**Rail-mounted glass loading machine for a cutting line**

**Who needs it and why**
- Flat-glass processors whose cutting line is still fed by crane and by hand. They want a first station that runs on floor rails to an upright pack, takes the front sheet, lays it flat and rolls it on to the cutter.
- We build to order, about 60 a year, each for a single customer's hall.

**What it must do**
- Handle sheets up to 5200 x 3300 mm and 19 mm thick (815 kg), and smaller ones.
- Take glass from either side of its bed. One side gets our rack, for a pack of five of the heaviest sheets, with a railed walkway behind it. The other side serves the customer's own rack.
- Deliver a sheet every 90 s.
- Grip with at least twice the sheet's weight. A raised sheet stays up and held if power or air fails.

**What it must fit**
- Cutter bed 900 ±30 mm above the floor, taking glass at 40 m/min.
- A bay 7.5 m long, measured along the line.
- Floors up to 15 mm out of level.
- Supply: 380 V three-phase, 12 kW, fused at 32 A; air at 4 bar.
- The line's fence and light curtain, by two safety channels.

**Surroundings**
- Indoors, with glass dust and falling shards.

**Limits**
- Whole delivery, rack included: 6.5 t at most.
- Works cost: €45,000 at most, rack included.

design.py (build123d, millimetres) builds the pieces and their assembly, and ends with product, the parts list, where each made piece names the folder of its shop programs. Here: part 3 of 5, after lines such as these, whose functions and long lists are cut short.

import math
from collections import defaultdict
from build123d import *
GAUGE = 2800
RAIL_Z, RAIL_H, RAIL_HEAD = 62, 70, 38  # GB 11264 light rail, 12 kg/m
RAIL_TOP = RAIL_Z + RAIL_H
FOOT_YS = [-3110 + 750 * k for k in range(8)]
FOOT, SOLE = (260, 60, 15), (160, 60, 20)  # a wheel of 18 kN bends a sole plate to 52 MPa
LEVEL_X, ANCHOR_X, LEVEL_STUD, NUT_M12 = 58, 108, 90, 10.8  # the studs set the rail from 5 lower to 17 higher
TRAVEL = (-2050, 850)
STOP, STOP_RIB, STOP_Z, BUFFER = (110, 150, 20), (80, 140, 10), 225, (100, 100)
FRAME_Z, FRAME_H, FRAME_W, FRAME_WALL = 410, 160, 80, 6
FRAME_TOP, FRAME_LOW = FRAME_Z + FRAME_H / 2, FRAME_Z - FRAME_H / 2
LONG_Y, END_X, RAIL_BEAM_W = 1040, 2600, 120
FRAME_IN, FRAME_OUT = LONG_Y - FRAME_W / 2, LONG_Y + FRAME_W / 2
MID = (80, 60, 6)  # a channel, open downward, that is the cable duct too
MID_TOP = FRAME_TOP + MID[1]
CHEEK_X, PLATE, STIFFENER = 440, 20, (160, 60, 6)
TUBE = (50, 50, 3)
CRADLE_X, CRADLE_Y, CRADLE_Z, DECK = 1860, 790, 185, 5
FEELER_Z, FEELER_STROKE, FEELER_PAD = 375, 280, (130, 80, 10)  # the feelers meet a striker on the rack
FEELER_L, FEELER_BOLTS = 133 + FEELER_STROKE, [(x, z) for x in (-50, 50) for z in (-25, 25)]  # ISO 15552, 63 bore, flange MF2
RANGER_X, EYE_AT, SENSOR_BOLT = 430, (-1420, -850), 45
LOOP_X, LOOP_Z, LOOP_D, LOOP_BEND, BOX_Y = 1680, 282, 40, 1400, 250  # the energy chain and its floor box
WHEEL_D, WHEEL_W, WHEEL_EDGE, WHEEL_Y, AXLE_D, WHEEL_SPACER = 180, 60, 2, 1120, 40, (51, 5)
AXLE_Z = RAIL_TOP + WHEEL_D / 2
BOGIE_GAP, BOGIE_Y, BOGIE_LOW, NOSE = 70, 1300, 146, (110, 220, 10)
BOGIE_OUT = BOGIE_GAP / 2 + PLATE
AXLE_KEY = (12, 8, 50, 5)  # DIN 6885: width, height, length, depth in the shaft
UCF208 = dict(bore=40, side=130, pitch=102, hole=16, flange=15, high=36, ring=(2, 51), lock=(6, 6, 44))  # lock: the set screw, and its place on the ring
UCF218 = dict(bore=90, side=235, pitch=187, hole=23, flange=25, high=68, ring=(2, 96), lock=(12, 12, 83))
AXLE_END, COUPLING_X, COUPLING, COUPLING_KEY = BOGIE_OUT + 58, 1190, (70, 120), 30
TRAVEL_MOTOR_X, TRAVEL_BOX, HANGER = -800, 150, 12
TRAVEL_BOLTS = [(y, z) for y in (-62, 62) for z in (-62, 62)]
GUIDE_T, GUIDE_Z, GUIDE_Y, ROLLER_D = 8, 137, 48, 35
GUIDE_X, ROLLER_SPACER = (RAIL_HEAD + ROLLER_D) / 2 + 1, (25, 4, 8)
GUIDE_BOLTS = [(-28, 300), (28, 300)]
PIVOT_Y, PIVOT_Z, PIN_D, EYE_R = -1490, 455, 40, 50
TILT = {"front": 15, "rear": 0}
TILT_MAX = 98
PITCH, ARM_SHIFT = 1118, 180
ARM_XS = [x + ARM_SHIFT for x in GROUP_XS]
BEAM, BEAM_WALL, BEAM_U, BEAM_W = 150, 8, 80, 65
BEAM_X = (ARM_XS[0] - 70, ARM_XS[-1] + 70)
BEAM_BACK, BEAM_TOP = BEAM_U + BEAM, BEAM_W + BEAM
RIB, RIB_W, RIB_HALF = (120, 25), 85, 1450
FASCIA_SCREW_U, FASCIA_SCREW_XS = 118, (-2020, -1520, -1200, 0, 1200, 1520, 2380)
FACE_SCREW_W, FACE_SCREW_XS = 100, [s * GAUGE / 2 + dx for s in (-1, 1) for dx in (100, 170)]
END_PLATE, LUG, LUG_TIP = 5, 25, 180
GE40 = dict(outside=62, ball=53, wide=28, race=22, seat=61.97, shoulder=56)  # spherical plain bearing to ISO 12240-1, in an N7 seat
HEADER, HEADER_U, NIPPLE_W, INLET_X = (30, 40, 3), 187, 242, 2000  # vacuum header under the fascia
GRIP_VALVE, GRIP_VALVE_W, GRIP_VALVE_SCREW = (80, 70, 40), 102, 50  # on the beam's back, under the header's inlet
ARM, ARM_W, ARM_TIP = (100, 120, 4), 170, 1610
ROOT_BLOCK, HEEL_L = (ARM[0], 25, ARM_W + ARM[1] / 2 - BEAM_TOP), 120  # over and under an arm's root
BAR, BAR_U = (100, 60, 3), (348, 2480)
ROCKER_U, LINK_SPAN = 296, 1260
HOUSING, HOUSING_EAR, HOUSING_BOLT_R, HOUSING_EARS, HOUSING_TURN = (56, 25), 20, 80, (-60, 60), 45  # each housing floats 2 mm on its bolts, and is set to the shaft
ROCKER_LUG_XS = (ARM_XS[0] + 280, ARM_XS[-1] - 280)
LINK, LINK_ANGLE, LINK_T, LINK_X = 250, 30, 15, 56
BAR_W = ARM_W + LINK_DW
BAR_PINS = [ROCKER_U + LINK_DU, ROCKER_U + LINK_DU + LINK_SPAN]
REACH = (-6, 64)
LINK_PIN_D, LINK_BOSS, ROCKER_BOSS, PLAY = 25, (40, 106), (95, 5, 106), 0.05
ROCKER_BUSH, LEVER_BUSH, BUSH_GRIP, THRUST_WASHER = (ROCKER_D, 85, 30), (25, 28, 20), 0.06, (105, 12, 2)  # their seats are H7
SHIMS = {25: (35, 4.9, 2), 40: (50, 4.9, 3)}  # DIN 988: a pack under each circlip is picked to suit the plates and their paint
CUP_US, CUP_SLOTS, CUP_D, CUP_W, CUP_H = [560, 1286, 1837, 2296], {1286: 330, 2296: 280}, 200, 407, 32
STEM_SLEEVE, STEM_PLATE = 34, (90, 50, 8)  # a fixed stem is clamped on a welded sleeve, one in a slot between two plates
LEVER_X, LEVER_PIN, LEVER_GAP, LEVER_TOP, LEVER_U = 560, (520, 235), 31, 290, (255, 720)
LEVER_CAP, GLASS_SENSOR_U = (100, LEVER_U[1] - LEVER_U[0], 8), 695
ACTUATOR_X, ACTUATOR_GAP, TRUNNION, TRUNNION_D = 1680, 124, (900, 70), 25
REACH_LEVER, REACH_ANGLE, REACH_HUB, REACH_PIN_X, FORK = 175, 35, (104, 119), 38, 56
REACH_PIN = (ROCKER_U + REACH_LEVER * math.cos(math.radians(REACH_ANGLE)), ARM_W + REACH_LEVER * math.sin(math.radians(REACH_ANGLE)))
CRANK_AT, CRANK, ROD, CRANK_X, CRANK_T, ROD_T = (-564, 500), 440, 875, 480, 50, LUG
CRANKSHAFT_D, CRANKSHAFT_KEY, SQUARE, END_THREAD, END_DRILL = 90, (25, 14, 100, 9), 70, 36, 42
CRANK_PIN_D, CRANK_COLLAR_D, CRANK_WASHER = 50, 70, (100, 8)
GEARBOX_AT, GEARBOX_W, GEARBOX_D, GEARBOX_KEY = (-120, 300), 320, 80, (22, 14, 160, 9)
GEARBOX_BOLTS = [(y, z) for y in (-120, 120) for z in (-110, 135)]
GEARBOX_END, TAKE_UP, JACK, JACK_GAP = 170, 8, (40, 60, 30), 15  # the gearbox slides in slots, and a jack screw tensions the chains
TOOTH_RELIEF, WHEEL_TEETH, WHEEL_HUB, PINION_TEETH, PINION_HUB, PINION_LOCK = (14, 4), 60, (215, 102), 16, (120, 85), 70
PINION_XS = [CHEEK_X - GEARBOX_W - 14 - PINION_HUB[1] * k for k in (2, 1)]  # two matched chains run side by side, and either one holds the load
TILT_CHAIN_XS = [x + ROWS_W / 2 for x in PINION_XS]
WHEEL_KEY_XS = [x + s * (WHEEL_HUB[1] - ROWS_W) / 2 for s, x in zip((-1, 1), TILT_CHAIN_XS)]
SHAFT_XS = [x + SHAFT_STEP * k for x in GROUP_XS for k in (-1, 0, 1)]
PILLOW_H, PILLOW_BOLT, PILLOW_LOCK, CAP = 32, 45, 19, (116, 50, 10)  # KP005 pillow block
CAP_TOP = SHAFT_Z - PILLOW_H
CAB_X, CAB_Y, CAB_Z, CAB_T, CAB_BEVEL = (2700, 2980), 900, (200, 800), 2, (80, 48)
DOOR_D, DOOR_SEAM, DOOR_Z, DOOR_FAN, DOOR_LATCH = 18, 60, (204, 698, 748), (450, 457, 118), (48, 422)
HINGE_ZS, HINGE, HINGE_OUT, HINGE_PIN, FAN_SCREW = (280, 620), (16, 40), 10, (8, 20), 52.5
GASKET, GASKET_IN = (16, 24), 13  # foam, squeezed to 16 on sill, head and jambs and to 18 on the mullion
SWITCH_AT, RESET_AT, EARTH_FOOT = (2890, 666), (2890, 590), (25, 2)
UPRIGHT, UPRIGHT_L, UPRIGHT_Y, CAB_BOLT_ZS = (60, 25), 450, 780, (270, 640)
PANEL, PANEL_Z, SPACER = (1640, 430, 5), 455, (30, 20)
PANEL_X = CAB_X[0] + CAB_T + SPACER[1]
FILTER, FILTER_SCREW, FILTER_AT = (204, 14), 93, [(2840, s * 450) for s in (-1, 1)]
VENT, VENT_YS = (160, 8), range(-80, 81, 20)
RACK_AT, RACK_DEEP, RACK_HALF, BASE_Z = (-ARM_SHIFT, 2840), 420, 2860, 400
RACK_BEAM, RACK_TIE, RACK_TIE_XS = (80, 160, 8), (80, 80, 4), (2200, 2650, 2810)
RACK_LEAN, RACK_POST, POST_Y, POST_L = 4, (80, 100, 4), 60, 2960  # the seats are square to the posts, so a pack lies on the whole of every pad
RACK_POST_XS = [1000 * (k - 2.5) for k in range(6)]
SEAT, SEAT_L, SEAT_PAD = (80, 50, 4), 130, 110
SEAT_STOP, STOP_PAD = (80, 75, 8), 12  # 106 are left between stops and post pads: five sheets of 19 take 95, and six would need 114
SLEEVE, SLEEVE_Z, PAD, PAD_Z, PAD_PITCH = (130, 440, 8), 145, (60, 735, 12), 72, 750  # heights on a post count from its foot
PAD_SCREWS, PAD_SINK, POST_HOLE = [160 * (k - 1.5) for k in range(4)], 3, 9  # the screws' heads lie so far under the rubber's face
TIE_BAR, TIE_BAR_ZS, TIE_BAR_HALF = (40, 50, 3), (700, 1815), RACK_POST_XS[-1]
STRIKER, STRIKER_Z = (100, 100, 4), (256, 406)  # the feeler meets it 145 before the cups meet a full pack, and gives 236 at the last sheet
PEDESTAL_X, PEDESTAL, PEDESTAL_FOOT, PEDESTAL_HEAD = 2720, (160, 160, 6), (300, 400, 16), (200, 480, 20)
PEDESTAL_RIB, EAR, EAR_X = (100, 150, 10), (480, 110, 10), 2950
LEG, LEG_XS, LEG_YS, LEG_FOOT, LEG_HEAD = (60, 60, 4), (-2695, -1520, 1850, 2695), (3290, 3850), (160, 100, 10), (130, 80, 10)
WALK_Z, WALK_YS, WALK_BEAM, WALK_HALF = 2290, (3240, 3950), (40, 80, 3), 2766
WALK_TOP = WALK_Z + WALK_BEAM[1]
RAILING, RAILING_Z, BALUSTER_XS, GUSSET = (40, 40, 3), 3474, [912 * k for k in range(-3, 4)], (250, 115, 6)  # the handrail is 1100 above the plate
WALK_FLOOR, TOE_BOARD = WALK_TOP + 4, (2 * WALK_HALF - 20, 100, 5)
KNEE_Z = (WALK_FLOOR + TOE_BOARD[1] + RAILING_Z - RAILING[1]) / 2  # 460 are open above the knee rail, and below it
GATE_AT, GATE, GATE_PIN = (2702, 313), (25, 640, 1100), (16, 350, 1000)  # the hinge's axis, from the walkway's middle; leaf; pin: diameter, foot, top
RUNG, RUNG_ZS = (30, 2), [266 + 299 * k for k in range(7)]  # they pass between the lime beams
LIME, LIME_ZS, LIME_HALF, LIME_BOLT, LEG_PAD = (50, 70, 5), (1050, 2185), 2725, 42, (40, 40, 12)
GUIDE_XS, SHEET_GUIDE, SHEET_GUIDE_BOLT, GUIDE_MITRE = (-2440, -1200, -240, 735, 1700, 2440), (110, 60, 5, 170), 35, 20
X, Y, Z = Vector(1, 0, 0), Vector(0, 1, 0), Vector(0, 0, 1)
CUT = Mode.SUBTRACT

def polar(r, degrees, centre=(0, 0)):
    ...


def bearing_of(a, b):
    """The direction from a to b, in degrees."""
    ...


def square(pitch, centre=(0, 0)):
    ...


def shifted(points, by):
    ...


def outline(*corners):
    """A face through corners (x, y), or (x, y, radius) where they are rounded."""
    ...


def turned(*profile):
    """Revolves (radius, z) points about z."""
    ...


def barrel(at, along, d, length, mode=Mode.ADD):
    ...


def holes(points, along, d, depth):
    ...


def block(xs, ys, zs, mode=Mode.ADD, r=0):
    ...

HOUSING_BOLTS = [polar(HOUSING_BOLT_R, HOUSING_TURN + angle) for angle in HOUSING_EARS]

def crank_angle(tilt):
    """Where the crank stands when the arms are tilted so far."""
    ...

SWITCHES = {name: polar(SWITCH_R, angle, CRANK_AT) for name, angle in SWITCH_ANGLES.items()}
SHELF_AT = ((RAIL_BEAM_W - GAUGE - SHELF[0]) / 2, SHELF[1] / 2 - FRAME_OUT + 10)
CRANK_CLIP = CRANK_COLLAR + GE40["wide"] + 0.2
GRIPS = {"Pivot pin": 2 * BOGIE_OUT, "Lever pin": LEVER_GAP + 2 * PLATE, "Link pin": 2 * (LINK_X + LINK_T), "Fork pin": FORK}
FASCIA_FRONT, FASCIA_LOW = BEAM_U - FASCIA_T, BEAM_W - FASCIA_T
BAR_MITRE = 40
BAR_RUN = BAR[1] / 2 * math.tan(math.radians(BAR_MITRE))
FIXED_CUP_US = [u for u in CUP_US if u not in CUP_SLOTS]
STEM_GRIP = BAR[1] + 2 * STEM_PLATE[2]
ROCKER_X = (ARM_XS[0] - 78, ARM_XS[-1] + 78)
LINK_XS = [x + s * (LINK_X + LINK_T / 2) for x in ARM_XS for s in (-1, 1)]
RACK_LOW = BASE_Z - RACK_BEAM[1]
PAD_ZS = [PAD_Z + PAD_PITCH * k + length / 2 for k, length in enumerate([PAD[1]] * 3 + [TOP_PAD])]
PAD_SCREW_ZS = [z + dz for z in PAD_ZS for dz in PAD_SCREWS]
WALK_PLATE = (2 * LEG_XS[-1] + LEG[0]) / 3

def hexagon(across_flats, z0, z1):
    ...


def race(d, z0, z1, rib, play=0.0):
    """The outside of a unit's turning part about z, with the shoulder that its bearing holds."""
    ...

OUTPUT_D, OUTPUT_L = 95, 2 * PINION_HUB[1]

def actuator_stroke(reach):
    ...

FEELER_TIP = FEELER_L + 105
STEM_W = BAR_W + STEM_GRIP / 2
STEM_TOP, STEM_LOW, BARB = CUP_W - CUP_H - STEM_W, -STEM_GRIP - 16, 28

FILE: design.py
MODULES = {  # width, height, depth, poles on its face, and where they sit: (rail, place along it)
    "Breaker": ((54, 85, 72), 3, [(0, -245)]),
    "Motor breaker": ((45, 89, 78), 2, [(0, 49 * k - 190) for k in range(2)]),
    "Contactor": ((45, 80, 88), 3, [(0, 49 * k - 90) for k in range(3)]),
    "Tilt breaker": ((54, 85, 72), 3, [(0, 56 * k + 65) for k in range(2)]),
    "Small breaker": ((54, 85, 72), 3, [(0, 56 * k + 177) for k in range(2)]),
    "Terminal strip": ((400, 55, 48), 20, [(1, -40)]),
    "Fuse module": ((72, 90, 70), 6, [(1, 215)]),
    "PLC": ((220, 100, 78), 4, [(2, -140)]),
    "Safety relay": ((45, 100, 115), 2, [(2, 20)]),
    "Power supply": ((65, 125, 115), 1, [(2, 110)]),
    "Relay": ((16, 80, 70), 1, [(2, 20 * k + 180) for k in range(2)]),
}


def din_module(name):
    """Clips over the lips of a top-hat rail."""
    (w, h, deep), poles, _ = MODULES[name]
    with BuildPart() as part:
        block((-w / 2, w / 2), (-h / 2, h / 2), (3, deep - 12))
        for k in range(poles):
            block((w * k / poles - w / 2 + 1, w * (k + 1) / poles - w / 2 - 1), (-h / 4, h / 4), (deep - 12, deep))
        block((-w / 2, w / 2), (-17.5, 17.5), (6.5, 7.5), CUT)
        block((-w / 2, w / 2), (-16.8, 16.8), (3, 7.5), CUT)
    return part.part


def make_board_standoff():
    with BuildPart() as part:
        barrel((0, 0, -5), Z, 3, 5)
        hexagon(5.5, 0, 10)
        holes([(0, 0, 10)], -Z, 3, 7)
    return part.part


def make_cabinet_fan():
    """Lies behind the door, from z = 0 down, and draws air in through its finger guard and filter mat."""
    with BuildPart() as part:
        block((-62, 62), (-62, 62), (-38, 0))
        holes([(0, 0, 0)], -Z, DOOR_FAN[2], 38)
        for k in range(-4, 5):
            block((-61, 61), (12 * k - 2, 12 * k + 2), (-10, -4))
        barrel((0, 0, -10), -Z, 46, 26)
        holes([(x, y, 0) for x, y in square(2 * FAN_SCREW)], -Z, 4, 12)
    return part.part


def make_exit_filter():
    """Hangs under the floor, from z = 0 down; the mat on its louvres is left undrawn."""
    half, deep = FILTER[0] / 2, FILTER[1]
    with BuildPart() as part:
        block((-half, half), (-half, half), (-deep, 0))
        block((-VENT[0] / 2, VENT[0] / 2), (VENT_YS[0] - 6, VENT_YS[-1] + 6), (4 - deep, 0), CUT)
        for y in VENT_YS:
            block((-VENT[0] / 2, VENT[0] / 2), (y - 5, y + 5), (-deep, 0), CUT)
        holes([(x, y, 0) for x, y in square(2 * FILTER_SCREW)], -Z, 4, 12)
    return part.part


def gasket(s):
    """A frame of foam strip on a door's inner face, at its free height; x is the cabinet's y."""
    (low, middle, high), inner, outer = DOOR_Z, DOOR_SEAM + s * 1.5, s * CAB_Y
    leaf = outline((inner, low), (outer, low), (outer, high), (inner, middle))
    with BuildPart() as part:
        with BuildSketch():
            offset(leaf, -GASKET_IN, kind=Kind.INTERSECTION)
            offset(leaf, -GASKET_IN - GASKET[0], kind=Kind.INTERSECTION, mode=CUT)
        extrude(amount=-GASKET[1])
    return part.part


def make_door_latch():
    """The grip plate and its barrel, which a sunk screw draws against the mullion."""
    with BuildPart() as part:
        block((-13, 13), (-52, 52), (0, 9), r=3)
        barrel((0, 0, 0), -Z, 22, DOOR_D + CAB_T)
        holes([(0, 0, 9)], -Z, 14, 8)
        holes([(0, 0, 9)], -Z, 8.4, DOOR_D + CAB_T + 9)
    return part.part


def hinge_half(foot, pin):
    """Half of a weld-on, lift-off hinge; its foot lies to one side of the pin (foot: the way along x), so that the door can swing past."""
    r = HINGE[0] / 2
    with BuildPart() as part:
        with BuildSketch():
            Circle(r)
            add(outline(*[(foot * x, y) for x, y in ((1, -HINGE_OUT), (13, -HINGE_OUT), polar(r, 20), (0, 0))]))
        extrude(amount=HINGE[1] / 2, both=True)
        if pin:
            barrel((0, 0, HINGE[1] / 2), Z, *HINGE_PIN)
        else:
            holes([(0, 0, -HINGE[1] / 2)], Z, HINGE_PIN[0] + 0.3, HINGE[1])
    return part.part


def make_main_switch():
    """Its body lies behind the wall, below z = 0; the knob passes through."""
    with BuildPart() as part:
        block((-32, 32), (-32, 32), (-70, 0))
        barrel((0, 0, 0), Z, 22, 24)
        holes([(x, y, 0) for x, y in square(48)], -Z, 4, 12)
    return part.part


def make_stop_button():
    with BuildPart() as part:
        turned((0, -45), (11, -45), (11, 0), (15, 0), (15, 14), (20, 14), (20, 26, 8), (0, 26))
    return part.part


def make_reset_button():
    with BuildPart() as part:
        turned((0, -45), (11, -45), (11, 0), (15, 0), (15, 10, 2), (11, 10), (11, 12, 1), (0, 12))
    return part.part


# ================================================================ where each copy sits, what holds it, and when it goes on
PLACES, BODIES = defaultdict(list), defaultdict(list, ground=[])
JOINS, JOINTS, LOOPS, COUPLES, STOPS, DRIVES, TOOLS, CABLES, MOUNTED = ([] for _ in range(9))
SIDES = {"front": Location(), "rear": Rot(0, 0, 180)}
UPRIGHT_XZ = Plane.XZ.location


def on_x(x, y, z, turn=0, way=1):
    """Puts a piece's z along x (or against it), and its x along y, turned about x."""
    return Pos(x, y, z) * Rot(turn, 0, 0) * Location(Plane((0, 0, 0), x_dir=Y, z_dir=way * X))


def on_y(x, y, z, way=1):
    return Location(Plane((x, y, z), x_dir=X, z_dir=way * Y))


def aimed(at, way):
    return Location(Plane(origin=at, z_dir=way))


def point(frame, at):
    return [round(v, 4) for v in (frame * Pos(*at)).position]


def heading(frame, way):
    return [round(v, 6) for v in (frame * Pos(*way)).position - frame.position]


def join(kind, copies, others):
    """Joins the copies to the others: one to each, each to one, or in pairs."""
    for k in range(max(len(copies), len(others))):
        JOINS.append([copies[k % len(copies)], others[k % len(others)], kind])


def joint(name, kind, on, moves, frame, at, axis, limits=None, **more):
    JOINTS.append({"name": name, "type": kind, "on": on, "moves": moves, "at": point(frame, at), "axis": heading(frame, axis),
                   **({"range": list(limits)} if limits else {}), **more})


PANEL_FACE, DOOR_X, DOORS = PANEL_X + PANEL[2], CAB_X[1] + DOOR_D, {-1: "near door", 1: "far door"}
EARTHS = {  # each stud's place; its lug points along x
    "chassis": on_x(END_X - FRAME_W / 2, -130, 450, way=-1), "panel": on_x(PANEL_FACE, 745, 400, -90), "cabinet": Pos(2880, 760, CAB_Z[0] + CAB_T) * Rot(0, 0, -90),
    **{name: on_x(DOOR_X - CAB_T, s * 850, 280, 90, -1) for s, name in DOORS.items()},
}


class Bench:
    """A sub-assembly: it places copies in its own frame, and notes the order in which they go on."""

    def __init__(self, name, body, frame=Location()):
        self.name, self.body, self.frame, self.steps = name, body, frame, []

    def copy(self, piece, place, body=None):
        PLACES[piece].append(self.frame * place)
        BODIES[body or self.body].append(f"{piece}-{len(PLACES[piece])}")
        return BODIES[body or self.body][-1]

    def step(self, copies, way, travel):
        """way: where they come from; a list of moves if they go round a corner; None for the first."""
        if isinstance(way, list):
            self.steps.append({"put": copies, "path": [heading(self.frame, move) for move in way]})
        elif isinstance(way, str):
            self.steps.append({"put": copies, "in_place": way})
        else:
            self.steps.append({"put": copies, **({} if way is None else {"from": heading(self.frame, way), "travel": travel})})
        return copies

    def put(self, piece, places, way=None, travel=100, body=None, **held):
        copies = self.step([self.copy(piece, p, body) for p in (places if isinstance(places, list) else [places])], way, travel)
        for kind, others in held.items():
            join(kind, copies, others)
        return copies

    def unit(self, fixed, moving, way=None, travel=100):
        """Both parts of a bought unit, each as (piece, place, body)."""
        return self.step([self.copy(*fixed), self.copy(*moving)], way, travel)

    def bolt(self, piece, points, way, body=None, path=None):
        return self.put(piece, [aimed(p, way) for p in points], path or way, int(piece.rpartition("x")[2]) + 5, body)

    def pin(self, piece, d, place, body=None, then=None):
        """A headed pin, its shims and its circlip."""
        along = Vector(heading(place, Z))
        pin = self.put(piece, place, [-along * (GRIPS[piece] + 26), then] if then else -along, GRIPS[piece] + 15, body)
        self.put(f"Shim {d}", place * Pos(0, 0, GRIPS[piece]), along, 15, body)
        return pin + self.put(f"Circlip {d}", place * Pos(0, 0, GRIPS[piece] + SHIMS[d][2] + 0.25), along, 15, body, snap=pin)

    def ball_joint(self, place, eye, pin_body):
        """A spherical plain bearing, pressed into its eye along -z."""
        race, _ = self.unit(("Joint race", place), ("Joint ball", place, pin_body), Vector(heading(place, Z)), 40)
        join("press", [race], eye)

    def plug(self, piece, tubes, ends, axis):
        """Shuts both ends of each tube; ends: its middle and its half length."""
        for s in (-1, 1):
            seats = [Location(Plane(Vector(at) + axis * s * half, x_dir=Y if axis.X else X, z_dir=s * axis)) for at, half in ends]
            self.put(piece, seats, s * axis, 25, press=tubes)

    def earth(self, name, base, path=None):
        """A welded stud, with a cable lug under its nut."""
        seat = EARTHS[name]
        out = path or Vector(heading(seat, Z))
        self.put("Earth stud", seat, out, 20, weld=base)
        self.put("Earth lug", seat * Pos(0, 0, EARTH_FOOT[1]), out, 20)
        self.put("Nut M6", seat * Pos(0, 0, EARTH_FOOT[1] + 1.2), out, 20)

    def take(self, group, way=None, travel=100):
        self.steps += [s for s in group.steps if "group" in s] + [{"group": group.name, "steps": [s for s in group.steps if "group" not in s]}]
        self.step(["@" + group.name], way, travel)


def lay_track(site):
    """Two rails on levelling feet; gives the rails and the buffers at each end."""
    rails, buffers = {}, {}
    for s, hand in ((-1, "left"), (1, "right")):
        frame = Pos(s * GAUGE / 2, 0, 0)
        feet, b = Bench("", "ground", frame), Bench(f"{hand} rail", "ground", frame)
        feet.steps, studs = site.steps, [Pos(x, y, 0) for y in FOOT_YS for x in (-LEVEL_X, LEVEL_X)]
        MOUNTED.extend(feet.put("Foot plate", [Pos(0, y, 0) for y in FOOT_YS], Z))
        feet.put("Levelling stud", [p * Pos(0, 0, 1) for p in studs], Z, 20)
        for z in (FOOT[2], RAIL_Z - SOLE[2] - NUT_M12):
            feet.put("Nut M12", [p * Pos(0, 0, z) for p in studs], Z, LEVEL_STUD)
        rail = rails[s] = b.put("Rail", Pos(0, 0, RAIL_Z))
        b.put("Sole plate", [Pos(0, y, RAIL_Z - SOLE[2]) for y in FOOT_YS], -Z, weld=rail)
        face = BOGIE_Y + NOSE[2] + GUIDE_T * (s < 0) + BUFFER[1]
        ends = {side: Pos(0, end, 0) * facing * Pos(0, -face, 0) for (side, facing), end in zip(SIDES.items(), TRAVEL)}
        stops = b.put("End stop", [p * Pos(0, 0, RAIL_TOP) * UPRIGHT_XZ for p in ends.values()], Z, weld=rail)
        behind = Location(Plane((STOP_RIB[2] / 2, -STOP[2], RAIL_TOP), -Y, -X))
        join("weld", b.put("Stop rib", [p * behind for p in ends.values()], Z, 200, weld=stops), rail)
        for side, p in ends.items():
            buffers[side, s] = b.put("Buffer", p * on_y(0, 0, STOP_Z), Vector(heading(p, Y)), 30)[0]
        site.take(b, Z, 300)
        feet.put("Nut M12", [p * Pos(0, 0, RAIL_Z) for p in studs], Z, 40)
    MOUNTED.extend(site.put("Supply box", Pos(LOOP_X, BOX_Y, 0), Z))
    return rails, buffers


def build_rack(site):
    b = Bench("rack", "ground", Pos(*RACK_AT, 0))
    beam_z, tie_xs = BASE_Z - RACK_BEAM[1] / 2, [*RACK_POST_XS, *(s * x for x in RACK_TIE_XS for s in (-1, 1))]
    front = b.put("Rack beam", Pos(0, -RACK_DEEP / 2, beam_z))
    b.put("Striker", Pos(-RACK_AT[0], -(RACK_DEEP + RACK_BEAM[0] + STRIKER[1]) / 2, 0), -Y, weld=front)
    ties = b.put("Rack tie", [Pos(x, 0, BASE_Z - RACK_TIE[1] / 2) for x in tie_xs], Y, weld=front)
    back = b.put("Rack beam", Pos(0, RACK_DEEP / 2, beam_z), Y, weld=ties)
    heads = b.put("Pedestal head", [Pos(s * PEDESTAL_X, 0, RACK_LOW - PEDESTAL_HEAD[2]) for s in (-1, 1)], -Z, weld=front)
    join("weld", heads, back)
    columns = b.put("Pedestal", [Pos(s * PEDESTAL_X, 0, 0) for s in (-1, 1)], -Z, weld=heads)
    feet = b.put("Pedestal foot", [Pos(s * PEDESTAL_X, 0, 0) for s in (-1, 1)], -Z, weld=columns)
    MOUNTED.extend(feet)
    for e in (-1, 1):
        seats = [Location(Plane((s * PEDESTAL_X - e * PEDESTAL_RIB[2] / 2, e * PEDESTAL[1] / 2, PEDESTAL_FOOT[2]), e * Y, e * X)) for s in (-1, 1)]
        join("weld", b.put("Pedestal rib", seats, e * Y, 250, weld=columns), feet)
    for s, beam in ((-1, front), (1, back)):
        b.put("Lifting ear", [Pos(e * EAR_X, s * (RACK_DEEP + RACK_BEAM[0]) / 2, beam_z) * Location(Plane((0, 0, 0), e * X, s * Y)) for e in (-1, 1)], s * Y, weld=beam)
    back_rest, face = Bench("back rest", "ground", b.frame * Pos(0, POST_Y, BASE_Z) * Rot(-RACK_LEAN, 0, 0)), -RACK_POST[1] / 2
    posts = back_rest.put("Rack post", [Pos(x, 0, 0) for x in RACK_POST_XS])
    places = [(0, (RACK_POST[1] + TIE_BAR[0]) / 2, z) for z in TIE_BAR_ZS]
    bars = [back_rest.put("Tie bar", Pos(*at), Y, weld=posts)[0] for at in places]
    seats = back_rest.put("Seat", [Pos(x, face, SEAT[1] / 2) for x in RACK_POST_XS], -Y, weld=posts)
    stops = back_rest.put("Seat stop", [Pos(x, face - SEAT_L, SEAT_STOP[1] / 2) * UPRIGHT_XZ for x in RACK_POST_XS], -Y, weld=seats)
    b.take(back_rest, Z)
    join("weld", posts, ties[:6])
    back_rest.steps = b.steps
    for s in (-1, 1):
        splices = back_rest.put("Post splice", [on_x(x + s * RACK_POST[0] / 2, 0, SLEEVE_Z, way=s) for x in RACK_POST_XS], s * X, 50, weld=posts)
        join("weld", splices, ties[:6])
    back_rest.plug("Tie bar plug", bars, [(at, TIE_BAR_HALF) for at in places], X)
    b.plug("Rack beam plug", front + back, [((0, s * RACK_DEEP / 2, beam_z), RACK_HALF) for s in (-1, 1)], X)
    for piece, z in zip(["Post pad"] * 3 + ["Top pad"], PAD_ZS):
        back_rest.put(piece, [Pos(x, face, z) * UPRIGHT_XZ for x in RACK_POST_XS], -Y, glue=posts)
    back_rest.bolt("Sunk screw M5x16", [(x, face - PAD[2] + PAD_SINK, z) for x in RACK_POST_XS for z in PAD_SCREW_ZS], -Y)
    back_rest.put("Seat pad", [Pos(x, face - SEAT_L + SEAT_PAD / 2 + 5, SEAT[1]) for x in RACK_POST_XS], Z, 50, glue=seats)
    back_rest.put("Stop pad", [on_y(x, face - SEAT_L, SEAT_STOP[1] - STOP_PAD / 2) for x in RACK_POST_XS], Z, 50, glue=stops)
    site.take(b, Y, 1500)

    b = Bench("walkway", "ground")
    beam_z, bearer_xs = WALK_Z + WALK_BEAM[1] / 2, [*LEG_XS, -WALK_PLATE / 2, WALK_PLATE / 2]
    front = b.put("Walkway beam", Pos(0, WALK_YS[0], beam_z))
    bearers = b.put("Bearer", [Pos(x, 0, beam_z) for x in bearer_xs], Y, weld=front)
    back = b.put("Walkway beam", Pos(0, WALK_YS[1], beam_z), Y, weld=bearers)
    for k, x in enumerate(LEG_XS):
        heads = b.put("Leg head", [Pos(x, y, WALK_Z - LEG_HEAD[2]) for y in LEG_YS], -Z, weld=[bearers[k]])
        legs = b.put("Leg", [Pos(x, y, 0) for y in LEG_YS], -Z, weld=heads)
        MOUNTED.extend(b.put("Leg foot", [Pos(x, y, 0) for y in LEG_YS], -Z, weld=legs))
        for z in LIME_ZS:
            b.put("Leg pad", [on_y(x, y + LEG[1] / 2, z - LIME_BOLT) for y in LEG_YS], Y, 30, weld=legs)
        if abs(x) == LEG_XS[-1]:
            join("weld", b.put("Rung", [Pos(x, sum(LEG_YS) / 2, z) for z in RUNG_ZS], math.copysign(1, x) * X, weld=legs[:1]), legs[1:])
    for k in (-1, 0, 1):
        under = [c for c, x in zip(bearers, bearer_xs) if abs(x - k * WALK_PLATE) < WALK_PLATE / 2 + 1]
        b.put("Walkway plate", Pos(k * WALK_PLATE, sum(WALK_YS) / 2, WALK_TOP), Z, weld=under + front + back)
    handrails, knee_rails, rows = [], [], []
    for s, y, beam in zip((-1, 1), WALK_YS, (front, back)):
        balusters = b.put("Baluster", [Pos(x, y, 0) for x in BALUSTER_XS], Z, weld=beam)
        inner = y - s * RAILING[0] / 2 + TOE_BOARD[2] * (s < 0)
        b.put("Toe board", Pos(0, inner, WALK_FLOOR + TOE_BOARD[1] / 2) * UPRIGHT_XZ, -s * Y, weld=balusters)
        rows.append(balusters)
        face = Pos(0, y + s * RAILING[0] / 2 + GUSSET[2] * (s > 0), WALK_TOP)
        gussets = b.put("Gusset", [Pos(x, 0, 0) * face * UPRIGHT_XZ for x in BALUSTER_XS[1:-1]], s * Y, weld=beam)
        ends = b.put("End gusset", [Pos(BALUSTER_XS[0], 0, 0) * face * UPRIGHT_XZ, Pos(BALUSTER_XS[-1], -GUSSET[2], 0) * face * Rot(0, 0, 180) * UPRIGHT_XZ], s * Y, weld=beam)
        join("weld", [ends[0], *gussets, ends[1]], balusters)
    for name, turn, post in zip(("left gate", "right gate"), (SIDES["rear"], SIDES["front"]), (rows[0][0], rows[1][-1])):
        at = Pos(0, sum(WALK_YS) / 2, WALK_FLOOR) * turn * Pos(*GATE_AT, 0)
        hinge, _ = b.unit(("Gate hinge", at, "ground"), ("Gate leaf", at, name), [60 * Vector(heading(at, -X)), 1200 * Z])  # it reaches under the handrails, which follow
        join("weld", [hinge], [post])
        joint(name, "hinge", "ground", name, at, (0, 0, 0), -Z, (0, 90))
    for s, y, balusters in zip((-1, 1), WALK_YS, rows):
        handrails += b.put("Handrail", Pos(0, y, RAILING_Z - RAILING[1] / 2), Z, weld=balusters)
        knee_rails += b.put("Handrail", Pos(0, y + s * RAILING[0], KNEE_Z), s * Y, weld=balusters)
    b.plug("Handrail plug", handrails, [((0, y, RAILING_Z - RAILING[1] / 2), WALK_HALF) for y in WALK_YS], X)
    b.plug("Handrail plug", knee_rails, [((0, y + s * RAILING[0], KNEE_Z), WALK_HALF) for s, y in zip((-1, 1), WALK_YS)], X)
    b.plug("Walkway plug", front + back, [((0, y, beam_z), WALK_HALF) for y in WALK_YS], X)
    for y in LEG_YS:
        for z in LIME_ZS:
            face = y + LEG[1] / 2 + LEG_PAD[2]
            b.put("Lime beam", on_y(0, face, z), X, 5700)
            b.bolt("Bolt M8x16", [(x, face + LIME[2], z - LIME_BOLT) for x in LEG_XS], Y)
    face, z = LEG_YS[0] + LEG[1] / 2 + LEG_PAD[2], LIME_ZS[1] - 35
    b.put("Sheet guide", [Pos(x, face - SHEET_GUIDE[0] / 2, z) for x in GUIDE_XS], -Y, 150)
    for s in (-1, 1):
        b.put("Nut M10", [on_y(x + s * SHEET_GUIDE_BOLT, face - SHEET_GUIDE[2], z, -1) for x in GUIDE_XS], s * X, 70)
    b.bolt("Bolt M10x20", [(x + s * SHEET_GUIDE_BOLT, face + LIME[2], z) for x in GUIDE_XS for s in (-1, 1)], Y, path=[80 * Y, -2200 * Z])
    site.take(b, Y, 1000)


def bed_rows():
    """For each row of bearings: its y, the way its guards face, and the first shaft of each chain."""
    return [(-LONG_Y, SIDES["front"], range(0, 15, 3)), (0, SIDES["front"], range(2, 14, 3)), (LONG_Y, SIDES["rear"], range(1, 15, 3))]


JACK_AT = (CHEEK_X - JACK[0] / 2, GEARBOX_AT[0] - GEARBOX_END - JACK_GAP, GEARBOX_AT[1])


def weld_chassis(b):
    """Gives the nose plates, by side and rail."""
    long = {"front": b.put("Long beam", Pos(0, -LONG_Y, FRAME_Z))}
    rail_beams = b.put("Rail beam", [Pos(s * GAUGE / 2, 0, FRAME_Z) for s in (-1, 1)], Y, weld=long["front"])
    cheeks = b.put("Drive cheek", [frame * on_x(CHEEK_X, 0, 0) for frame in SIDES.values()], Y, weld=long["front"])
    long["rear"] = b.put("Long beam", Pos(0, LONG_Y, FRAME_Z) * SIDES["rear"], Y, weld=rail_beams + cheeks)
    for (side, frame), cheek, s in zip(SIDES.items(), cheeks, (1, -1)):
        seat = frame * Pos(CHEEK_X + PLATE + STIFFENER[0] / 2, 0, FRAME_LOW + STIFFENER[1] / 2)
        b.put("Cheek stiffener", seat, s * X, weld=[cheek, *long["front"], *long["rear"]])
        b.put("Jack block", frame * on_y(*JACK_AT, -1), -s * X, 50, weld=[cheek])
        b.put("Feeler pad", frame * on_y(0, -FRAME_OUT, FEELER_Z, -1), -s * Y, 30, weld=long[side])
    ends = [b.put("End beam", Pos(s * END_X, 0, FRAME_Z) * Rot(0, 0, 90 - 90 * s), s * X, weld=long["front"] + long["rear"])[0] for s in (-1, 1)]
    middle = b.put("Middle beam", Pos(0, 0, MID_TOP) * Rot(180, 0, 0), Z, weld=ends + rail_beams + cheeks)
    noses = {}
    for side, frame in SIDES.items():
        for s, rail_beam in zip((-1, 1), rail_beams):
            x = point(frame, (s * GAUGE / 2, 0, 0))[0]
            plates = b.put("Bogie plate", [frame * on_x(x + dx, 0, 0) for dx in (-BOGIE_OUT, BOGIE_GAP / 2)], -Z, 400, weld=long[side])
            join("weld", plates, [rail_beam])
            noses[side, s] = b.put("Guide nose plate" if s < 0 else "Nose plate", frame * Pos(x, -BOGIE_Y, BOGIE_LOW + NOSE[1] / 2) * UPRIGHT_XZ, -Z, 250, weld=plates)[0]
    b.put("Motor hanger", on_x(TRAVEL_MOTOR_X + TRAVEL_BOX / 2, WHEEL_Y, AXLE_Z), -Z, weld=long["rear"])
    b.put("Loop bracket", Location(Plane((LOOP_X, MID[0] / 2, 0), -X, Y)), Y, 50, weld=middle)
    b.put("Motor shelf", Pos(*SHELF_AT, FRAME_TOP), Z, weld=rail_beams[:1] + long["front"])
    b.put("Cabinet upright", [Pos(CAB_X[0] - UPRIGHT[0] / 2, s * UPRIGHT_Y, 0) for s in (-1, 1)], X, weld=ends[1:])
    c, top = Bench("cradle", b.body), CRADLE_Z + TUBE[1] / 2
    inner = c.put("Long runner", Pos(CRADLE_X, 0, CRADLE_Z))
    ties = c.put("Cradle tie", [Pos(0, y, CRADLE_Z) for y in (-CRADLE_Y, 0, CRADLE_Y)], X, weld=inner)
    outer = c.put("Short runner", Pos(END_X, 0, CRADLE_Z), X, weld=ties)
    c.put("Cradle deck", Pos(0, 0, top), Z, weld=ties + inner)
    join("weld", c.put("Cradle hanger", [Pos(CRADLE_X, s * LONG_Y, top) for s in (-1, 1)], Z, weld=inner), long["front"] + long["rear"])
    join("weld", c.put("Cradle hanger", [Pos(END_X, s * (CRADLE_Y - 150), top) for s in (-1, 1)], Z, weld=outer), ends[1:])
    b.take(c, -Z, 250)
    for (y, facing, firsts), base in zip(bed_rows(), (long["front"], middle, long["rear"])):
        pairs = [(SHAFT_XS[k] + SHAFT_XS[k + 1]) / 2 for k in firsts]
        singles = [x for k, x in enumerate(SHAFT_XS) if k not in firsts and k - 1 not in firsts]
        for xs, top in ((pairs, "Bridge" if y else "Long bridge"), (singles, "Post cap")):
            posts = b.put("Post" if y else "Short post", [Pos(x, y, FRAME_TOP if y else MID_TOP) for x in xs], Z, 350)
            join("weld", posts, [ends[x > 0] if y and abs(x) > END_X - FRAME_W / 2 else base[0] for x in xs])
            b.put(top, [Pos(x, y, CAP_TOP - CAP[2]) * facing for x in xs], Z, weld=posts)
    b.plug("Runner plug", inner + outer, [((x, 0, CRADLE_Z), y + TUBE[0] / 2) for x, y in ((CRADLE_X, LONG_Y), (END_X, CRADLE_Y))], Y)
    b.earth("chassis", ends[1:])
    return noses


def lock(b, ring, bore, d, length, z):
    """A set screw in a ring's +x side, with its tip on the shaft."""
    out = Vector(heading(ring, X))
    b.put(f"Set screw M{d}x{length}", aimed(point(ring, ((bore - PLAY) / 2 + length, 0, z)), out), out, length + 10)


def flange_bearing(b, kind, x, y, z, way, body, turn=0, source=None, travel=150):
    """A flange unit on a plate's face, locked to its shaft by a set screw; gives where its bolts go."""
    size = {"Axle": UCF208, "Crank": UCF218}[kind]
    ring = on_x(x, y, z, turn, way)
    b.unit((f"{kind} bearing", on_x(x, y, z, way=way), "carriage"), (f"{kind} bearing ring", ring, body), (source or way) * X, travel)
    lock(b, ring, size["bore"], *size["lock"])
    return [(x + way * size["flange"], *p) for p in square(size["pitch"], (y, z))]

def fit_travel(chassis, rails):
    sets = [("drive axle", WHEEL_Y, (-1, 1)), ("left front axle", -WHEEL_Y, (-1,)), ("right front axle", -WHEEL_Y, (1,))]
    for name, y, hands in sets:
        b, driven, bolts = Bench(name, name), len(hands) > 1, {-1: [], 1: []}
        seat = Pos(AXLE_D / 2 - AXLE_KEY[3], 0, 0)
        if driven:
            b.put("Cross shaft", on_x(0, y, AXLE_Z))
            at = (TRAVEL_MOTOR_X, y, AXLE_Z)
            b.put("Axle key", on_x(*at) * seat, Y, 20)
            by = b.unit(("Travel gearmotor", Pos(*at), "carriage"), ("Travel output", on_x(*at), name), -X, 600)
            DRIVES.append({"joint": "travel", "by": by, "rated": 4200, "peak": 6300, "speed": 330, "brake": True})
        for s in hands:
            x = s * GAUGE / 2
            if driven:
                inner, outer = (s * (COUPLING_X + e * COUPLING_KEY) for e in (-1, 1))
                b.put("Axle key", on_x(inner, y, AXLE_Z) * seat, Y, 20)
                b.put("Coupling", on_x(s * COUPLING_X, y, AXLE_Z), s * X, 100)
            w = Bench(f"{name}, wheel {hands.index(s) + 1}", name) if driven else b
            w.put("Drive axle" if driven else "Stub axle", on_x(x, y, AXLE_Z, way=s))
            w.put("Axle key", on_x(x, y, AXLE_Z) * seat, Y, 20)
            wheel = w.put("Travel wheel", on_x(x, y, AXLE_Z), s * X, 200)
            for way in (-1, 1):
                w.put("Wheel spacer", on_x(x + way * WHEEL_W / 2, y, AXLE_Z, way=way), way * X, 200)
                bolts[way] += flange_bearing(w, "Axle", x + way * BOGIE_OUT, y, AXLE_Z, way, name, travel=180)
            if driven:
                w.put("Axle key", on_x(outer, y, AXLE_Z) * seat, Y, 20)
                b.take(w, s * X, 80)
                b.put("Set screw M12x12", [aimed((at, y - (AXLE_D - PLAY) / 2 - 12, AXLE_Z), -Y) for at in (inner, outer)], -Y, 30)
        chassis.take(b, -Z, 300)
        for way, heads in bolts.items():
            chassis.bolt("Bolt M14x35", heads, way * X, path=[60 * way * X, -300 * Z])
        joint(name, "hinge", "carriage", name, Location(), (hands[-1] * GAUGE / 2, y, AXLE_Z), X)
        COUPLES.append({"follows": name, "drive": "travel", "between": wheel + rails[hands[-1]], "friction": True})
    chassis.bolt("Bolt M10x30", [(TRAVEL_MOTOR_X + TRAVEL_BOX / 2 + HANGER, *p) for p in shifted(TRAVEL_BOLTS, (WHEEL_Y, AXLE_Z))], X)
    guides = {}
    for side, frame in SIDES.items():
        b = Bench(f"{side} guide", "carriage", Pos(-GAUGE / 2, 0, 0) * frame * Pos(0, -BOGIE_Y - NOSE[2], 0))
        guides[side] = b.put("Guide bracket", Location())[0]
        for k, s in enumerate((-1, 1)):
            at, name = (s * GUIDE_X, -GUIDE_Y, GUIDE_Z), f"{side} guide roller {k + 1}"
            b.unit(("Roller stud", Pos(*at), "carriage"), ("Roller ring", Pos(*at), name), -Z, 40)
            b.put("Roller spacer", Pos(*at) * Pos(0, 0, GUIDE_T), Z, 30)
            b.put("Roller nut", Pos(*at) * Pos(0, 0, GUIDE_T + ROLLER_SPACER[2]), Z, 25)
            joint(name, "hinge", "carriage", name, b.frame, at, Z)
        chassis.take(b, -Z, 250)
        chassis.bolt("Bolt M10x20", [point(b.frame, (x, -GUIDE_T, z)) for x, z in GUIDE_BOLTS], Vector(heading(frame, -Y)))
    return guides


def fit_tilt_drive(chassis, side):
    """Gearmotor, two duplex chains, crankshaft, cranks and rods; gives the gearmotor's parts."""
    frame, crank, pinion = SIDES[side], f"{side} crank", f"{side} pinion"
    here = Bench("", "carriage", frame)
    here.steps = chassis.steps
    angle, lever_pin = crank_angle(TILT[side])

    b = Bench(f"{side} gearmotor", pinion, frame)
    by = b.unit(("Tilt gearmotor", Pos(CHEEK_X, *GEARBOX_AT), "carriage"), ("Tilt output", on_x(CHEEK_X, *GEARBOX_AT), pinion))
    b.put("Pinion key", on_x(PINION_XS[1], *GEARBOX_AT) * Pos(GEARBOX_D / 2 - GEARBOX_KEY[3], 0, 0), Y, 20)
    small = [b.put("Pinion", on_x(x, *GEARBOX_AT), -X, OUTPUT_L + 20)[0] for x in PINION_XS[::-1]][::-1]
    b.put("Set screw M12x12", [aimed((x + PINION_LOCK, GEARBOX_AT[0] + (PLAY - GEARBOX_D) / 2 - 12, GEARBOX_AT[1]), -Y) for x in PINION_XS], -Y, 30)
    here.take(b, -Z, 400)
    for above, path in ((False, [60 * X, -300 * Z]), (True, [60 * X, -100 * Y, 400 * Z])):
        slots = shifted([p for p in GEARBOX_BOLTS if (p[1] > 0) == above], GEARBOX_AT)
        here.put("Washer M20", [on_x(CHEEK_X + PLATE, *p) for p in slots], path)
        here.bolt("Bolt M20x55", [(CHEEK_X + PLATE + 3, *p) for p in slots], X, path=path)
    here.put("Nut M16", on_y(*JACK_AT, -1) * Pos(0, 0, JACK[2]), -Y, 20)
    here.bolt("Bolt M16x70", [(JACK_AT[0], GEARBOX_AT[0] - GEARBOX_END - 70, JACK_AT[2])], -Y)

    b, bolts = Bench(f"{side} crankshaft", crank, frame), {}
    shaft = b.put("Crankshaft", on_x(0, *CRANK_AT, angle))
    keys = [on_x(x, *CRANK_AT, angle) * Pos(CRANKSHAFT_D / 2 - CRANKSHAFT_KEY[3], 0, 0) for x in WHEEL_KEY_XS]
    b.put("Wheel key", keys, Vector(heading(keys[0], X)), 20)
    large = []
    for s, x in zip((-1, 1), TILT_CHAIN_XS):
        wheel, taper_bush = b.unit(*[(piece, on_x(x, *CRANK_AT, angle, s)) for piece in ("Chain wheel", "Taper bush")], s * X, 650)
        join("clamp", [taper_bush], shaft)
        large.append(wheel)
    for s in (-1, 1):
        bolts[s] = flange_bearing(b, "Crank", s * CHEEK_X, *CRANK_AT, -s, crank, angle, source=s, travel=200)
    here.take(b, Z, 650)
    for s in (-1, 1):
        here.bolt("Bolt M20x45", bolts[s], -s * X, path=[-95 * s * X, 600 * Z])
    chains = here.put("Tilt chain", [on_x(x, *CRANK_AT, bearing_of(CRANK_AT, GEARBOX_AT)) for x in TILT_CHAIN_XS], "threaded")
    here.put("Proximity switch", [on_x(CHEEK_X, *p, way=-1) for p in SWITCHES.values()], -X, 40)
    here.put("Switch nut", [on_x(CHEEK_X + PLATE, *p) for p in SWITCHES.values()], X, 25)
    joint(crank, "hinge", "carriage", crank, frame, (0, *CRANK_AT), X)
    joint(pinion, "hinge", "carriage", pinion, frame, (CHEEK_X - GEARBOX_W, *GEARBOX_AT), X)
    COUPLES.extend({"follows": pinion, "drive": crank, "between": pair, "belt": chain} for *pair, chain in zip(small, large, chains))

    crank_pin = polar(CRANK, angle, CRANK_AT)
    for k, s in enumerate((-1, 1)):
        rod, outer = f"{side} rod {k + 1}", s * (CRANK_X + CRANK_T)
        b = Bench(f"{side} crank {k + 1}", crank, frame)
        web = b.put("Crank", on_x(s * CRANK_X, *CRANK_AT, angle, s))
        pin = b.put("Crank pin", on_x(outer, *crank_pin, way=s), s * X, 60, press=web)
        here.take(b, [60 * s * X, 600 * Z])
        here.put("Crank washer", on_x(outer, *CRANK_AT, way=s), s * X, 20, crank)
        here.bolt("Bolt M16x40", [(outer + s * CRANK_WASHER[1], *CRANK_AT)], s * X, crank)
        b = Bench(rod, rod, frame)
        bar = b.put("Push rod", on_x(s * (LEVER_X - ROD_T / 2), *crank_pin, bearing_of(crank_pin, lever_pin), s))  # its shoulder lies between bearing and collar
        for at, body in ((crank_pin, crank), (lever_pin, f"{side} arms")):
            b.ball_joint(on_x(s * LEVER_X, *at, way=s), bar, body)
        here.take(b, [50 * s * X, 600 * Z])
        here.put("Circlip 40", on_x(outer + s * (CRANK_CLIP + 0.05), *crank_pin, way=s), s * X, 15, crank, snap=pin)
        joint(rod, "hinge", crank, rod, frame, (s * LEVER_X, *crank_pin), X)
        LOOPS.append({"between": [rod, f"{side} arms"], "at": point(frame, (s * LEVER_X, *lever_pin)), "axis": heading(frame, X)})

    here.put("Arm rest", [Pos(x, 0, MID_TOP) for x in ARM_XS], Z, 20)
    here.put("Laser sensor", Pos(RANGER_X, -LONG_Y, FRAME_LOW) * Rot(180, 0, 0), -Z, 60)
    here.bolt("Screw M6x12", [(RANGER_X + s * SENSOR_BOLT, -LONG_Y, FRAME_LOW - 6) for s in (-1, 1)], -Z)
    feeler, seat = f"{side} feeler", on_y(0, -FRAME_OUT - FEELER_PAD[2], FEELER_Z, -1)
    cylinder = here.unit(("Feeler cylinder", seat, "carriage"), ("Feeler rod", seat, feeler), -Y, 600)
    here.bolt("Bolt M8x20", [point(seat, (*p, 12)) for p in FEELER_BOLTS], -Y)
    here.put("Arm rest", seat * Pos(0, 0, FEELER_TIP), -Y, 20, feeler)
    joint(feeler, "slide", "carriage", feeler, frame, (0, -FRAME_OUT - FEELER_L, FEELER_Z), -Y, (0, FEELER_STROKE))
    STOPS.extend({"joint": feeler, "at": end, "between": cylinder[::-1]} for end in (0, FEELER_STROKE))
    DRIVES.append({"joint": feeler, "by": cylinder, "rated": 1100, "peak": 1240, "speed": 200})  # 63 bore at 4 bar
    return by


ACTUATOR_LINE = Pos(ACTUATOR_X, *TRUNNION) * Rot(bearing_of(TRUNNION, REACH_PIN) - 90, 0, 0)
HOUSING_FACES = [  # where a rocker housing is bolted on, and the way that face looks
    (x, s) for s, lug in zip((-1, 1), ROCKER_LUG_XS[::-1]) for x in (lug + s * PLATE / 2, s * (LEVER_X + GRIPS["Lever pin"] / 2), ACTUATOR_X + s * (ACTUATOR_GAP / 2 + PLATE))]


def tilt_frame(side):
    return SIDES[side] * Pos(0, PIVOT_Y, PIVOT_Z) * Rot(TILT[side], 0, 0)


def bushes(b, piece, x, at, half, bosses):
    """A bush pressed into each end of bosses along x."""
    for s in (-1, 1):
        b.put(piece, [on_x(x + s * half, *p, way=s) for p in at], s * X, 35, press=bosses)


def build_cup_bar(frame, side, k):
    x, name, rocker, link = ARM_XS[k], f"{side} bar {k + 1}", f"{side} rocker", f"{side} link {k + 1}"
    b, pins = Bench(name, name, frame), [(u, BAR_W) for u in BAR_PINS]
    bar = b.put("Cup bar", Pos(x, 0, BAR_W))
    tip = Y.rotate(Axis.X, -BAR_MITRE)
    b.put("Bar cap", Location(Plane((x, BAR_U[1] - BAR_RUN, BAR_W), X, tip)), tip, 20, weld=bar)
    bosses = b.put("Link boss", [on_x(x, *p) for p in pins], X, 110, weld=bar)
    b.put("Stem sleeve", [Pos(x, u, STEM_W - STEM_GRIP) for u in FIXED_CUP_US], Z, 90, weld=bar)
    bushes(b, "Link bush", x, pins, LINK_BOSS[1] / 2, bosses)
    b.put("Bar plug", on_y(x, BAR_U[0], BAR_W, -1), -Y, 25, press=bar)
    tops = [Pos(x, u, STEM_W) for u in CUP_US]
    b.put("Stem plate", [Pos(x, u, STEM_W - STEM_PLATE[2]) for u in CUP_SLOTS], Z, 20)
    b.put("Cup stem", tops, Z, 115)
    b.put("Stem plate", [Pos(x, u, STEM_W - STEM_GRIP) for u in CUP_SLOTS], -Z, 50)
    b.put("Nut M24", [p * Pos(0, 0, -STEM_GRIP - 12) for p in tops], -Z, 40)
    b.put("Feed valve", tops[0] * Pos(0, 0, STEM_LOW), -Z, 20)
    b.put("Cup valve", [p * Pos(0, 0, STEM_LOW) for p in tops[1:-1]], -Z, 20)
    b.put("End valve", tops[-1] * Pos(0, 0, STEM_LOW), -Z, 20)
    cups = b.put("Suction cup", [p * Pos(0, 0, STEM_TOP) for p in tops], Z, 30)
    for piece, u, top, body in (("Lower link", ROCKER_U, pins[0], rocker), ("Upper link", ROCKER_U + LINK_SPAN, pins[1], link)):
        for s in (-1, 1):
            b.put(piece, on_x(x + s * LINK_X, u, ARM_W, LINK_ANGLE, s), s * X, 30, body)
        b.pin("Link pin", LINK_PIN_D, on_x(x - LINK_X - LINK_T, *top), body)
    joint(name, "hinge", rocker, name, frame, (x, *pins[0]), X)
    joint(link, "hinge", f"{side} arms", link, frame, (x, ROCKER_U + LINK_SPAN, ARM_W), X)
    LOOPS.append({"between": [link, name], "at": point(frame, (x, *pins[1])), "axis": heading(frame, X)})
    if k == 2:
        TOOLS.append({"on": cups[2], "at": point(frame, (x, 1850, CUP_W)), "payload_kg": 815})  # the middle of a sheet 5200 x 3300 x 19, as it is taken from the seats
    return b


def build_arms(chassis, side, gearmotor):
    frame, arms, rocker = tilt_frame(side), f"{side} arms", f"{side} rocker"
    b, root, tip = Bench(arms, arms, frame), (ROCKER_U, ARM_W), (ROCKER_U + LINK_SPAN, ARM_W)
    beam = b.put("Tilt beam", Pos(0, BEAM_U + BEAM / 2, BEAM_W + BEAM / 2))
    blocks = b.put("Root block", [Pos(x, BEAM_BACK - ROOT_BLOCK[1] / 2, BEAM_TOP + ROOT_BLOCK[2] / 2) for x in ARM_XS], Z, weld=beam)
    header = b.put("Vacuum header", Pos(0, HEADER_U, BEAM_TOP + HEADER[1] / 2), Z, weld=beam)
    b.put("Hose nipple", [on_y(x, HEADER_U + HEADER[0] / 2, NIPPLE_W) for x in (*ARM_XS, INLET_X)], Y, 20, weld=header)
    b.put("Beam end", on_x(BEAM_X[0] - END_PLATE, 0, 0), -X, weld=beam + header)
    b.put("Beam end", on_x(BEAM_X[1], 0, 0), X, weld=beam + header)
    rib = b.put("Beam rib", Pos(0, BEAM_BACK + RIB[0] / 2, RIB_W + RIB[1] / 2), Y, weld=beam)
    lugs, bosses, tubes = {}, [], []
    for s, x in zip((-1, 1), ROCKER_LUG_XS):
        lugs[s] = b.put("Pivot lug", on_x(s * GAUGE / 2 - LUG / 2, 0, 0), -Z, 200, weld=beam)
        b.put("Rocker lug", on_x(x - PLATE / 2, 0, 0), Y, 150, weld=beam)
        plates = b.put("Tilt lever", [on_x(s * LEVER_X + dx, 0, 0) for dx in (-LEVER_GAP / 2 - PLATE, LEVER_GAP / 2)], Y, 250, weld=beam)
        join("weld", plates, rib)
        b.put("Lever top" if s < 0 else "Sensor top", Pos(s * LEVER_X, sum(LEVER_U) / 2, LEVER_TOP), Z, weld=plates)
    b.put("Actuator bracket", [on_x(ACTUATOR_X + dx, 0, 0) for dx in (-ACTUATOR_GAP / 2 - PLATE, ACTUATOR_GAP / 2)], Y, 150, weld=beam)
    for k, x in enumerate(ARM_XS):
        a = Bench(f"{side} arm {k + 1}", arms, frame)
        arm = a.put("Main arm", Pos(x, 0, ARM_W))
        a.put("Rocker boss", on_x(x - ROCKER_BOSS[2] / 2, *root), X, 110, weld=arm)
        bosses.append(a.put("Link boss", on_x(x, *tip), X, 110, weld=arm))
        under = rib if abs(x) < RIB_HALF else b.put("Arm heel", Pos(x, BEAM_BACK + RIB[0] / 2, RIB_W + RIB[1] / 2), Y, weld=beam)
        b.take(a, Y, 150)
        join("weld", arm, [*beam, *under, blocks[k]])
        tubes += arm
    b.put("Arm plug", [on_y(x, ARM_TIP, ARM_W) for x in ARM_XS], Y, 25, press=tubes)
    for x, boss in zip(ARM_XS, bosses):
        bushes(b, "Link bush", x, [tip], LINK_BOSS[1] / 2, boss)
    for s, lug in lugs.items():
        b.ball_joint(on_x(s * GAUGE / 2, 0, 0), lug, "carriage")
    for k, (x, s) in enumerate(HOUSING_FACES):
        a = Bench(f"{side} housing {k + 1}", arms, frame)
        housing = a.put("Rocker housing", on_x(x + (s - 1) * HOUSING[1] / 2, *root, HOUSING_TURN))
        a.put("Rocker bush", on_x(x + s * ROCKER_BUSH[2], *root, way=s), s * X, 40, press=housing)
        b.take(a, [30 * s * X, 250 * Z])
        ears = [(x + s * HOUSING[1], *p) for p in shifted(HOUSING_BOLTS, root)]
        b.put("Washer M16", [aimed(p, s * X) for p in ears], s * X, 20)
        b.bolt("Bolt M16x45", [Vector(p) + 3 * s * X for p in ears], s * X)
    b.put("Grip valve", Pos(INLET_X, BEAM_BACK, GRIP_VALVE_W), Y)
    b.bolt("Screw M6x12", [(INLET_X + s * GRIP_VALVE_SCREW, BEAM_BACK + 6, GRIP_VALVE_W) for s in (-1, 1)], Y)
    b.put("Glass sensor", Pos(LEVER_X, GLASS_SENSOR_U, LEVER_TOP + LEVER_CAP[2]), Z, 45)

    first = len(PLACES["Lower link"])
    for k, x in enumerate(ARM_XS):
        b.take(build_cup_bar(frame, side, k), Z, 250)
        b.pin("Link pin", LINK_PIN_D, on_x(x - LINK_X - LINK_T, *tip), f"{side} link {k + 1}")
    case, ram = f"{side} actuator", f"{side} ram"
    a, line = Bench(case, rocker, frame), ACTUATOR_LINE
    hub = a.put("Reach hub", on_x(ACTUATOR_X, *root, LINK_ANGLE))
    lever = a.put("Reach lever", on_x(ACTUATOR_X - PLATE / 2, *root, REACH_ANGLE), X, weld=hub)
    a.put("Lever bush", on_x(ACTUATOR_X + PLATE / 2, *REACH_PIN), X, 30, press=lever)
    actuator = a.unit(("Actuator case", line, case), ("Actuator rod", line, ram), Vector(heading(line, -Z)), 100)
    a.pin("Fork pin", LINK_PIN_D, on_x(ACTUATOR_X - FORK / 2, *REACH_PIN), ram)
    b.take(a, Z, 400)
    for s in (-1, 1):
        b.put("Thrust washer", on_x(ACTUATOR_X + s * REACH_HUB[1] / 2, *root, way=s), Z, 200, rocker)
        b.put("Trunnion screw", on_x(ACTUATOR_X + s * (ACTUATOR_GAP - 1) / 2, *TRUNNION, way=s), s * X, 60, case)
    shaft = b.put("Rocker shaft", on_x(0, *root, LINK_ANGLE), X, 4700, rocker)
    across = Z.rotate(Axis.X, LINK_ANGLE)
    pins = b.put("Spring pin 8x100", [aimed((x, *root), across) for x in LINK_XS], across, 115, rocker, press=shaft)
    join("press", pins, [f"Lower link-{first + k + 1}" for k in range(len(pins))])
    join("press", b.put("Spring pin 16x100", [aimed((ACTUATOR_X + s * REACH_PIN_X, *root), across) for s in (-1, 1)], across, 115, rocker, press=shaft), hub)
    for s, x in zip((-1, 1), ROCKER_X):
        b.put("Rocker plug", on_x(x, *root, way=s), s * X, 25, rocker, press=shaft)
    for piece in ("Left fascia", "Middle fascia", "Right fascia"):
        b.put(piece, Location(), -Y, 350)
    b.bolt("Screw M6x12", [(x, FASCIA_SCREW_U, FASCIA_LOW) for x in FASCIA_SCREW_XS], -Z)
    b.bolt("Screw M6x12", [(x, FASCIA_FRONT, FACE_SCREW_W) for x in FACE_SCREW_XS], -Y)

    here = Bench("", "carriage", frame)
    chassis.take(b, Z, 700)
    here.steps = chassis.steps
    here.put("Pivot spacer", [on_x((s * GE40["wide"] - GAUGE) / 2, 0, 0, way=s) for s in (-1, 1)], -Y)
    here.put("Float spacer", on_x((GAUGE + BOGIE_GAP) / 2, 0, 0, way=-1), -Y)
    for s in (-1, 1):
        here.pin("Pivot pin", PIN_D, on_x(s * (GAUGE / 2 - BOGIE_OUT), 0, 0, way=s))
        here.pin("Lever pin", PIN_D, on_x(s * (LEVER_X + GRIPS["Lever pin"] / 2), *LEVER_PIN, way=-s), arms, 700 * Z)
    joint(f"{side} tilt", "hinge", "carriage", arms, frame, (0, 0, 0), X, (-TILT[side], TILT_MAX - TILT[side]))
    joint(f"{side} reach", "hinge", arms, rocker, frame, (ARM_SHIFT, *root), X, REACH, after={f"{side} tilt": 0})
    joint(case, "hinge", arms, case, frame, (ACTUATOR_X, *TRUNNION), X)
    joint(ram, "slide", case, ram, frame * line, (0, 0, 300), Z, [round(actuator_stroke(r), 2) for r in REACH])
    STOPS.extend({"joint": ram, "at": end, "between": actuator[::-1]} for end in JOINTS[-1]["range"])
    LOOPS.append({"between": [ram, rocker], "at": point(frame, (ACTUATOR_X, *REACH_PIN)), "axis": heading(frame, X)})
    # 4 kW, 1440 rpm, 187:1 gives 4560 N m; the chains, 60:16, 16600 at the crank; the linkage 1.29 times that at its weakest, and 4.8 times at flat.
    # The heaviest sheet asks most of the crank at 20 degrees: 11200 N m. That is 18.5 kN in each chain, which breaks at 170 and lasts at 23,
    # 31 MPa in its joints, and 108 MPa on the pinions' key. The brake holds 2.5 times that
    DRIVES.append({"joint": f"{side} tilt", "by": gearmotor, "rated": 20800, "peak": 31200, "speed": 9.5, "brake": True})
    # 20 kN at 25 mm/s on a lever whose arm is 137 at the least; the heaviest sheet asks 2330 N m. Its inverter ramps it to any place by the encoder, and brake and screw hold it there
    DRIVES.append({"joint": f"{side} reach", "by": actuator, "rated": 2700, "peak": 3500, "speed": 8, "brake": True})
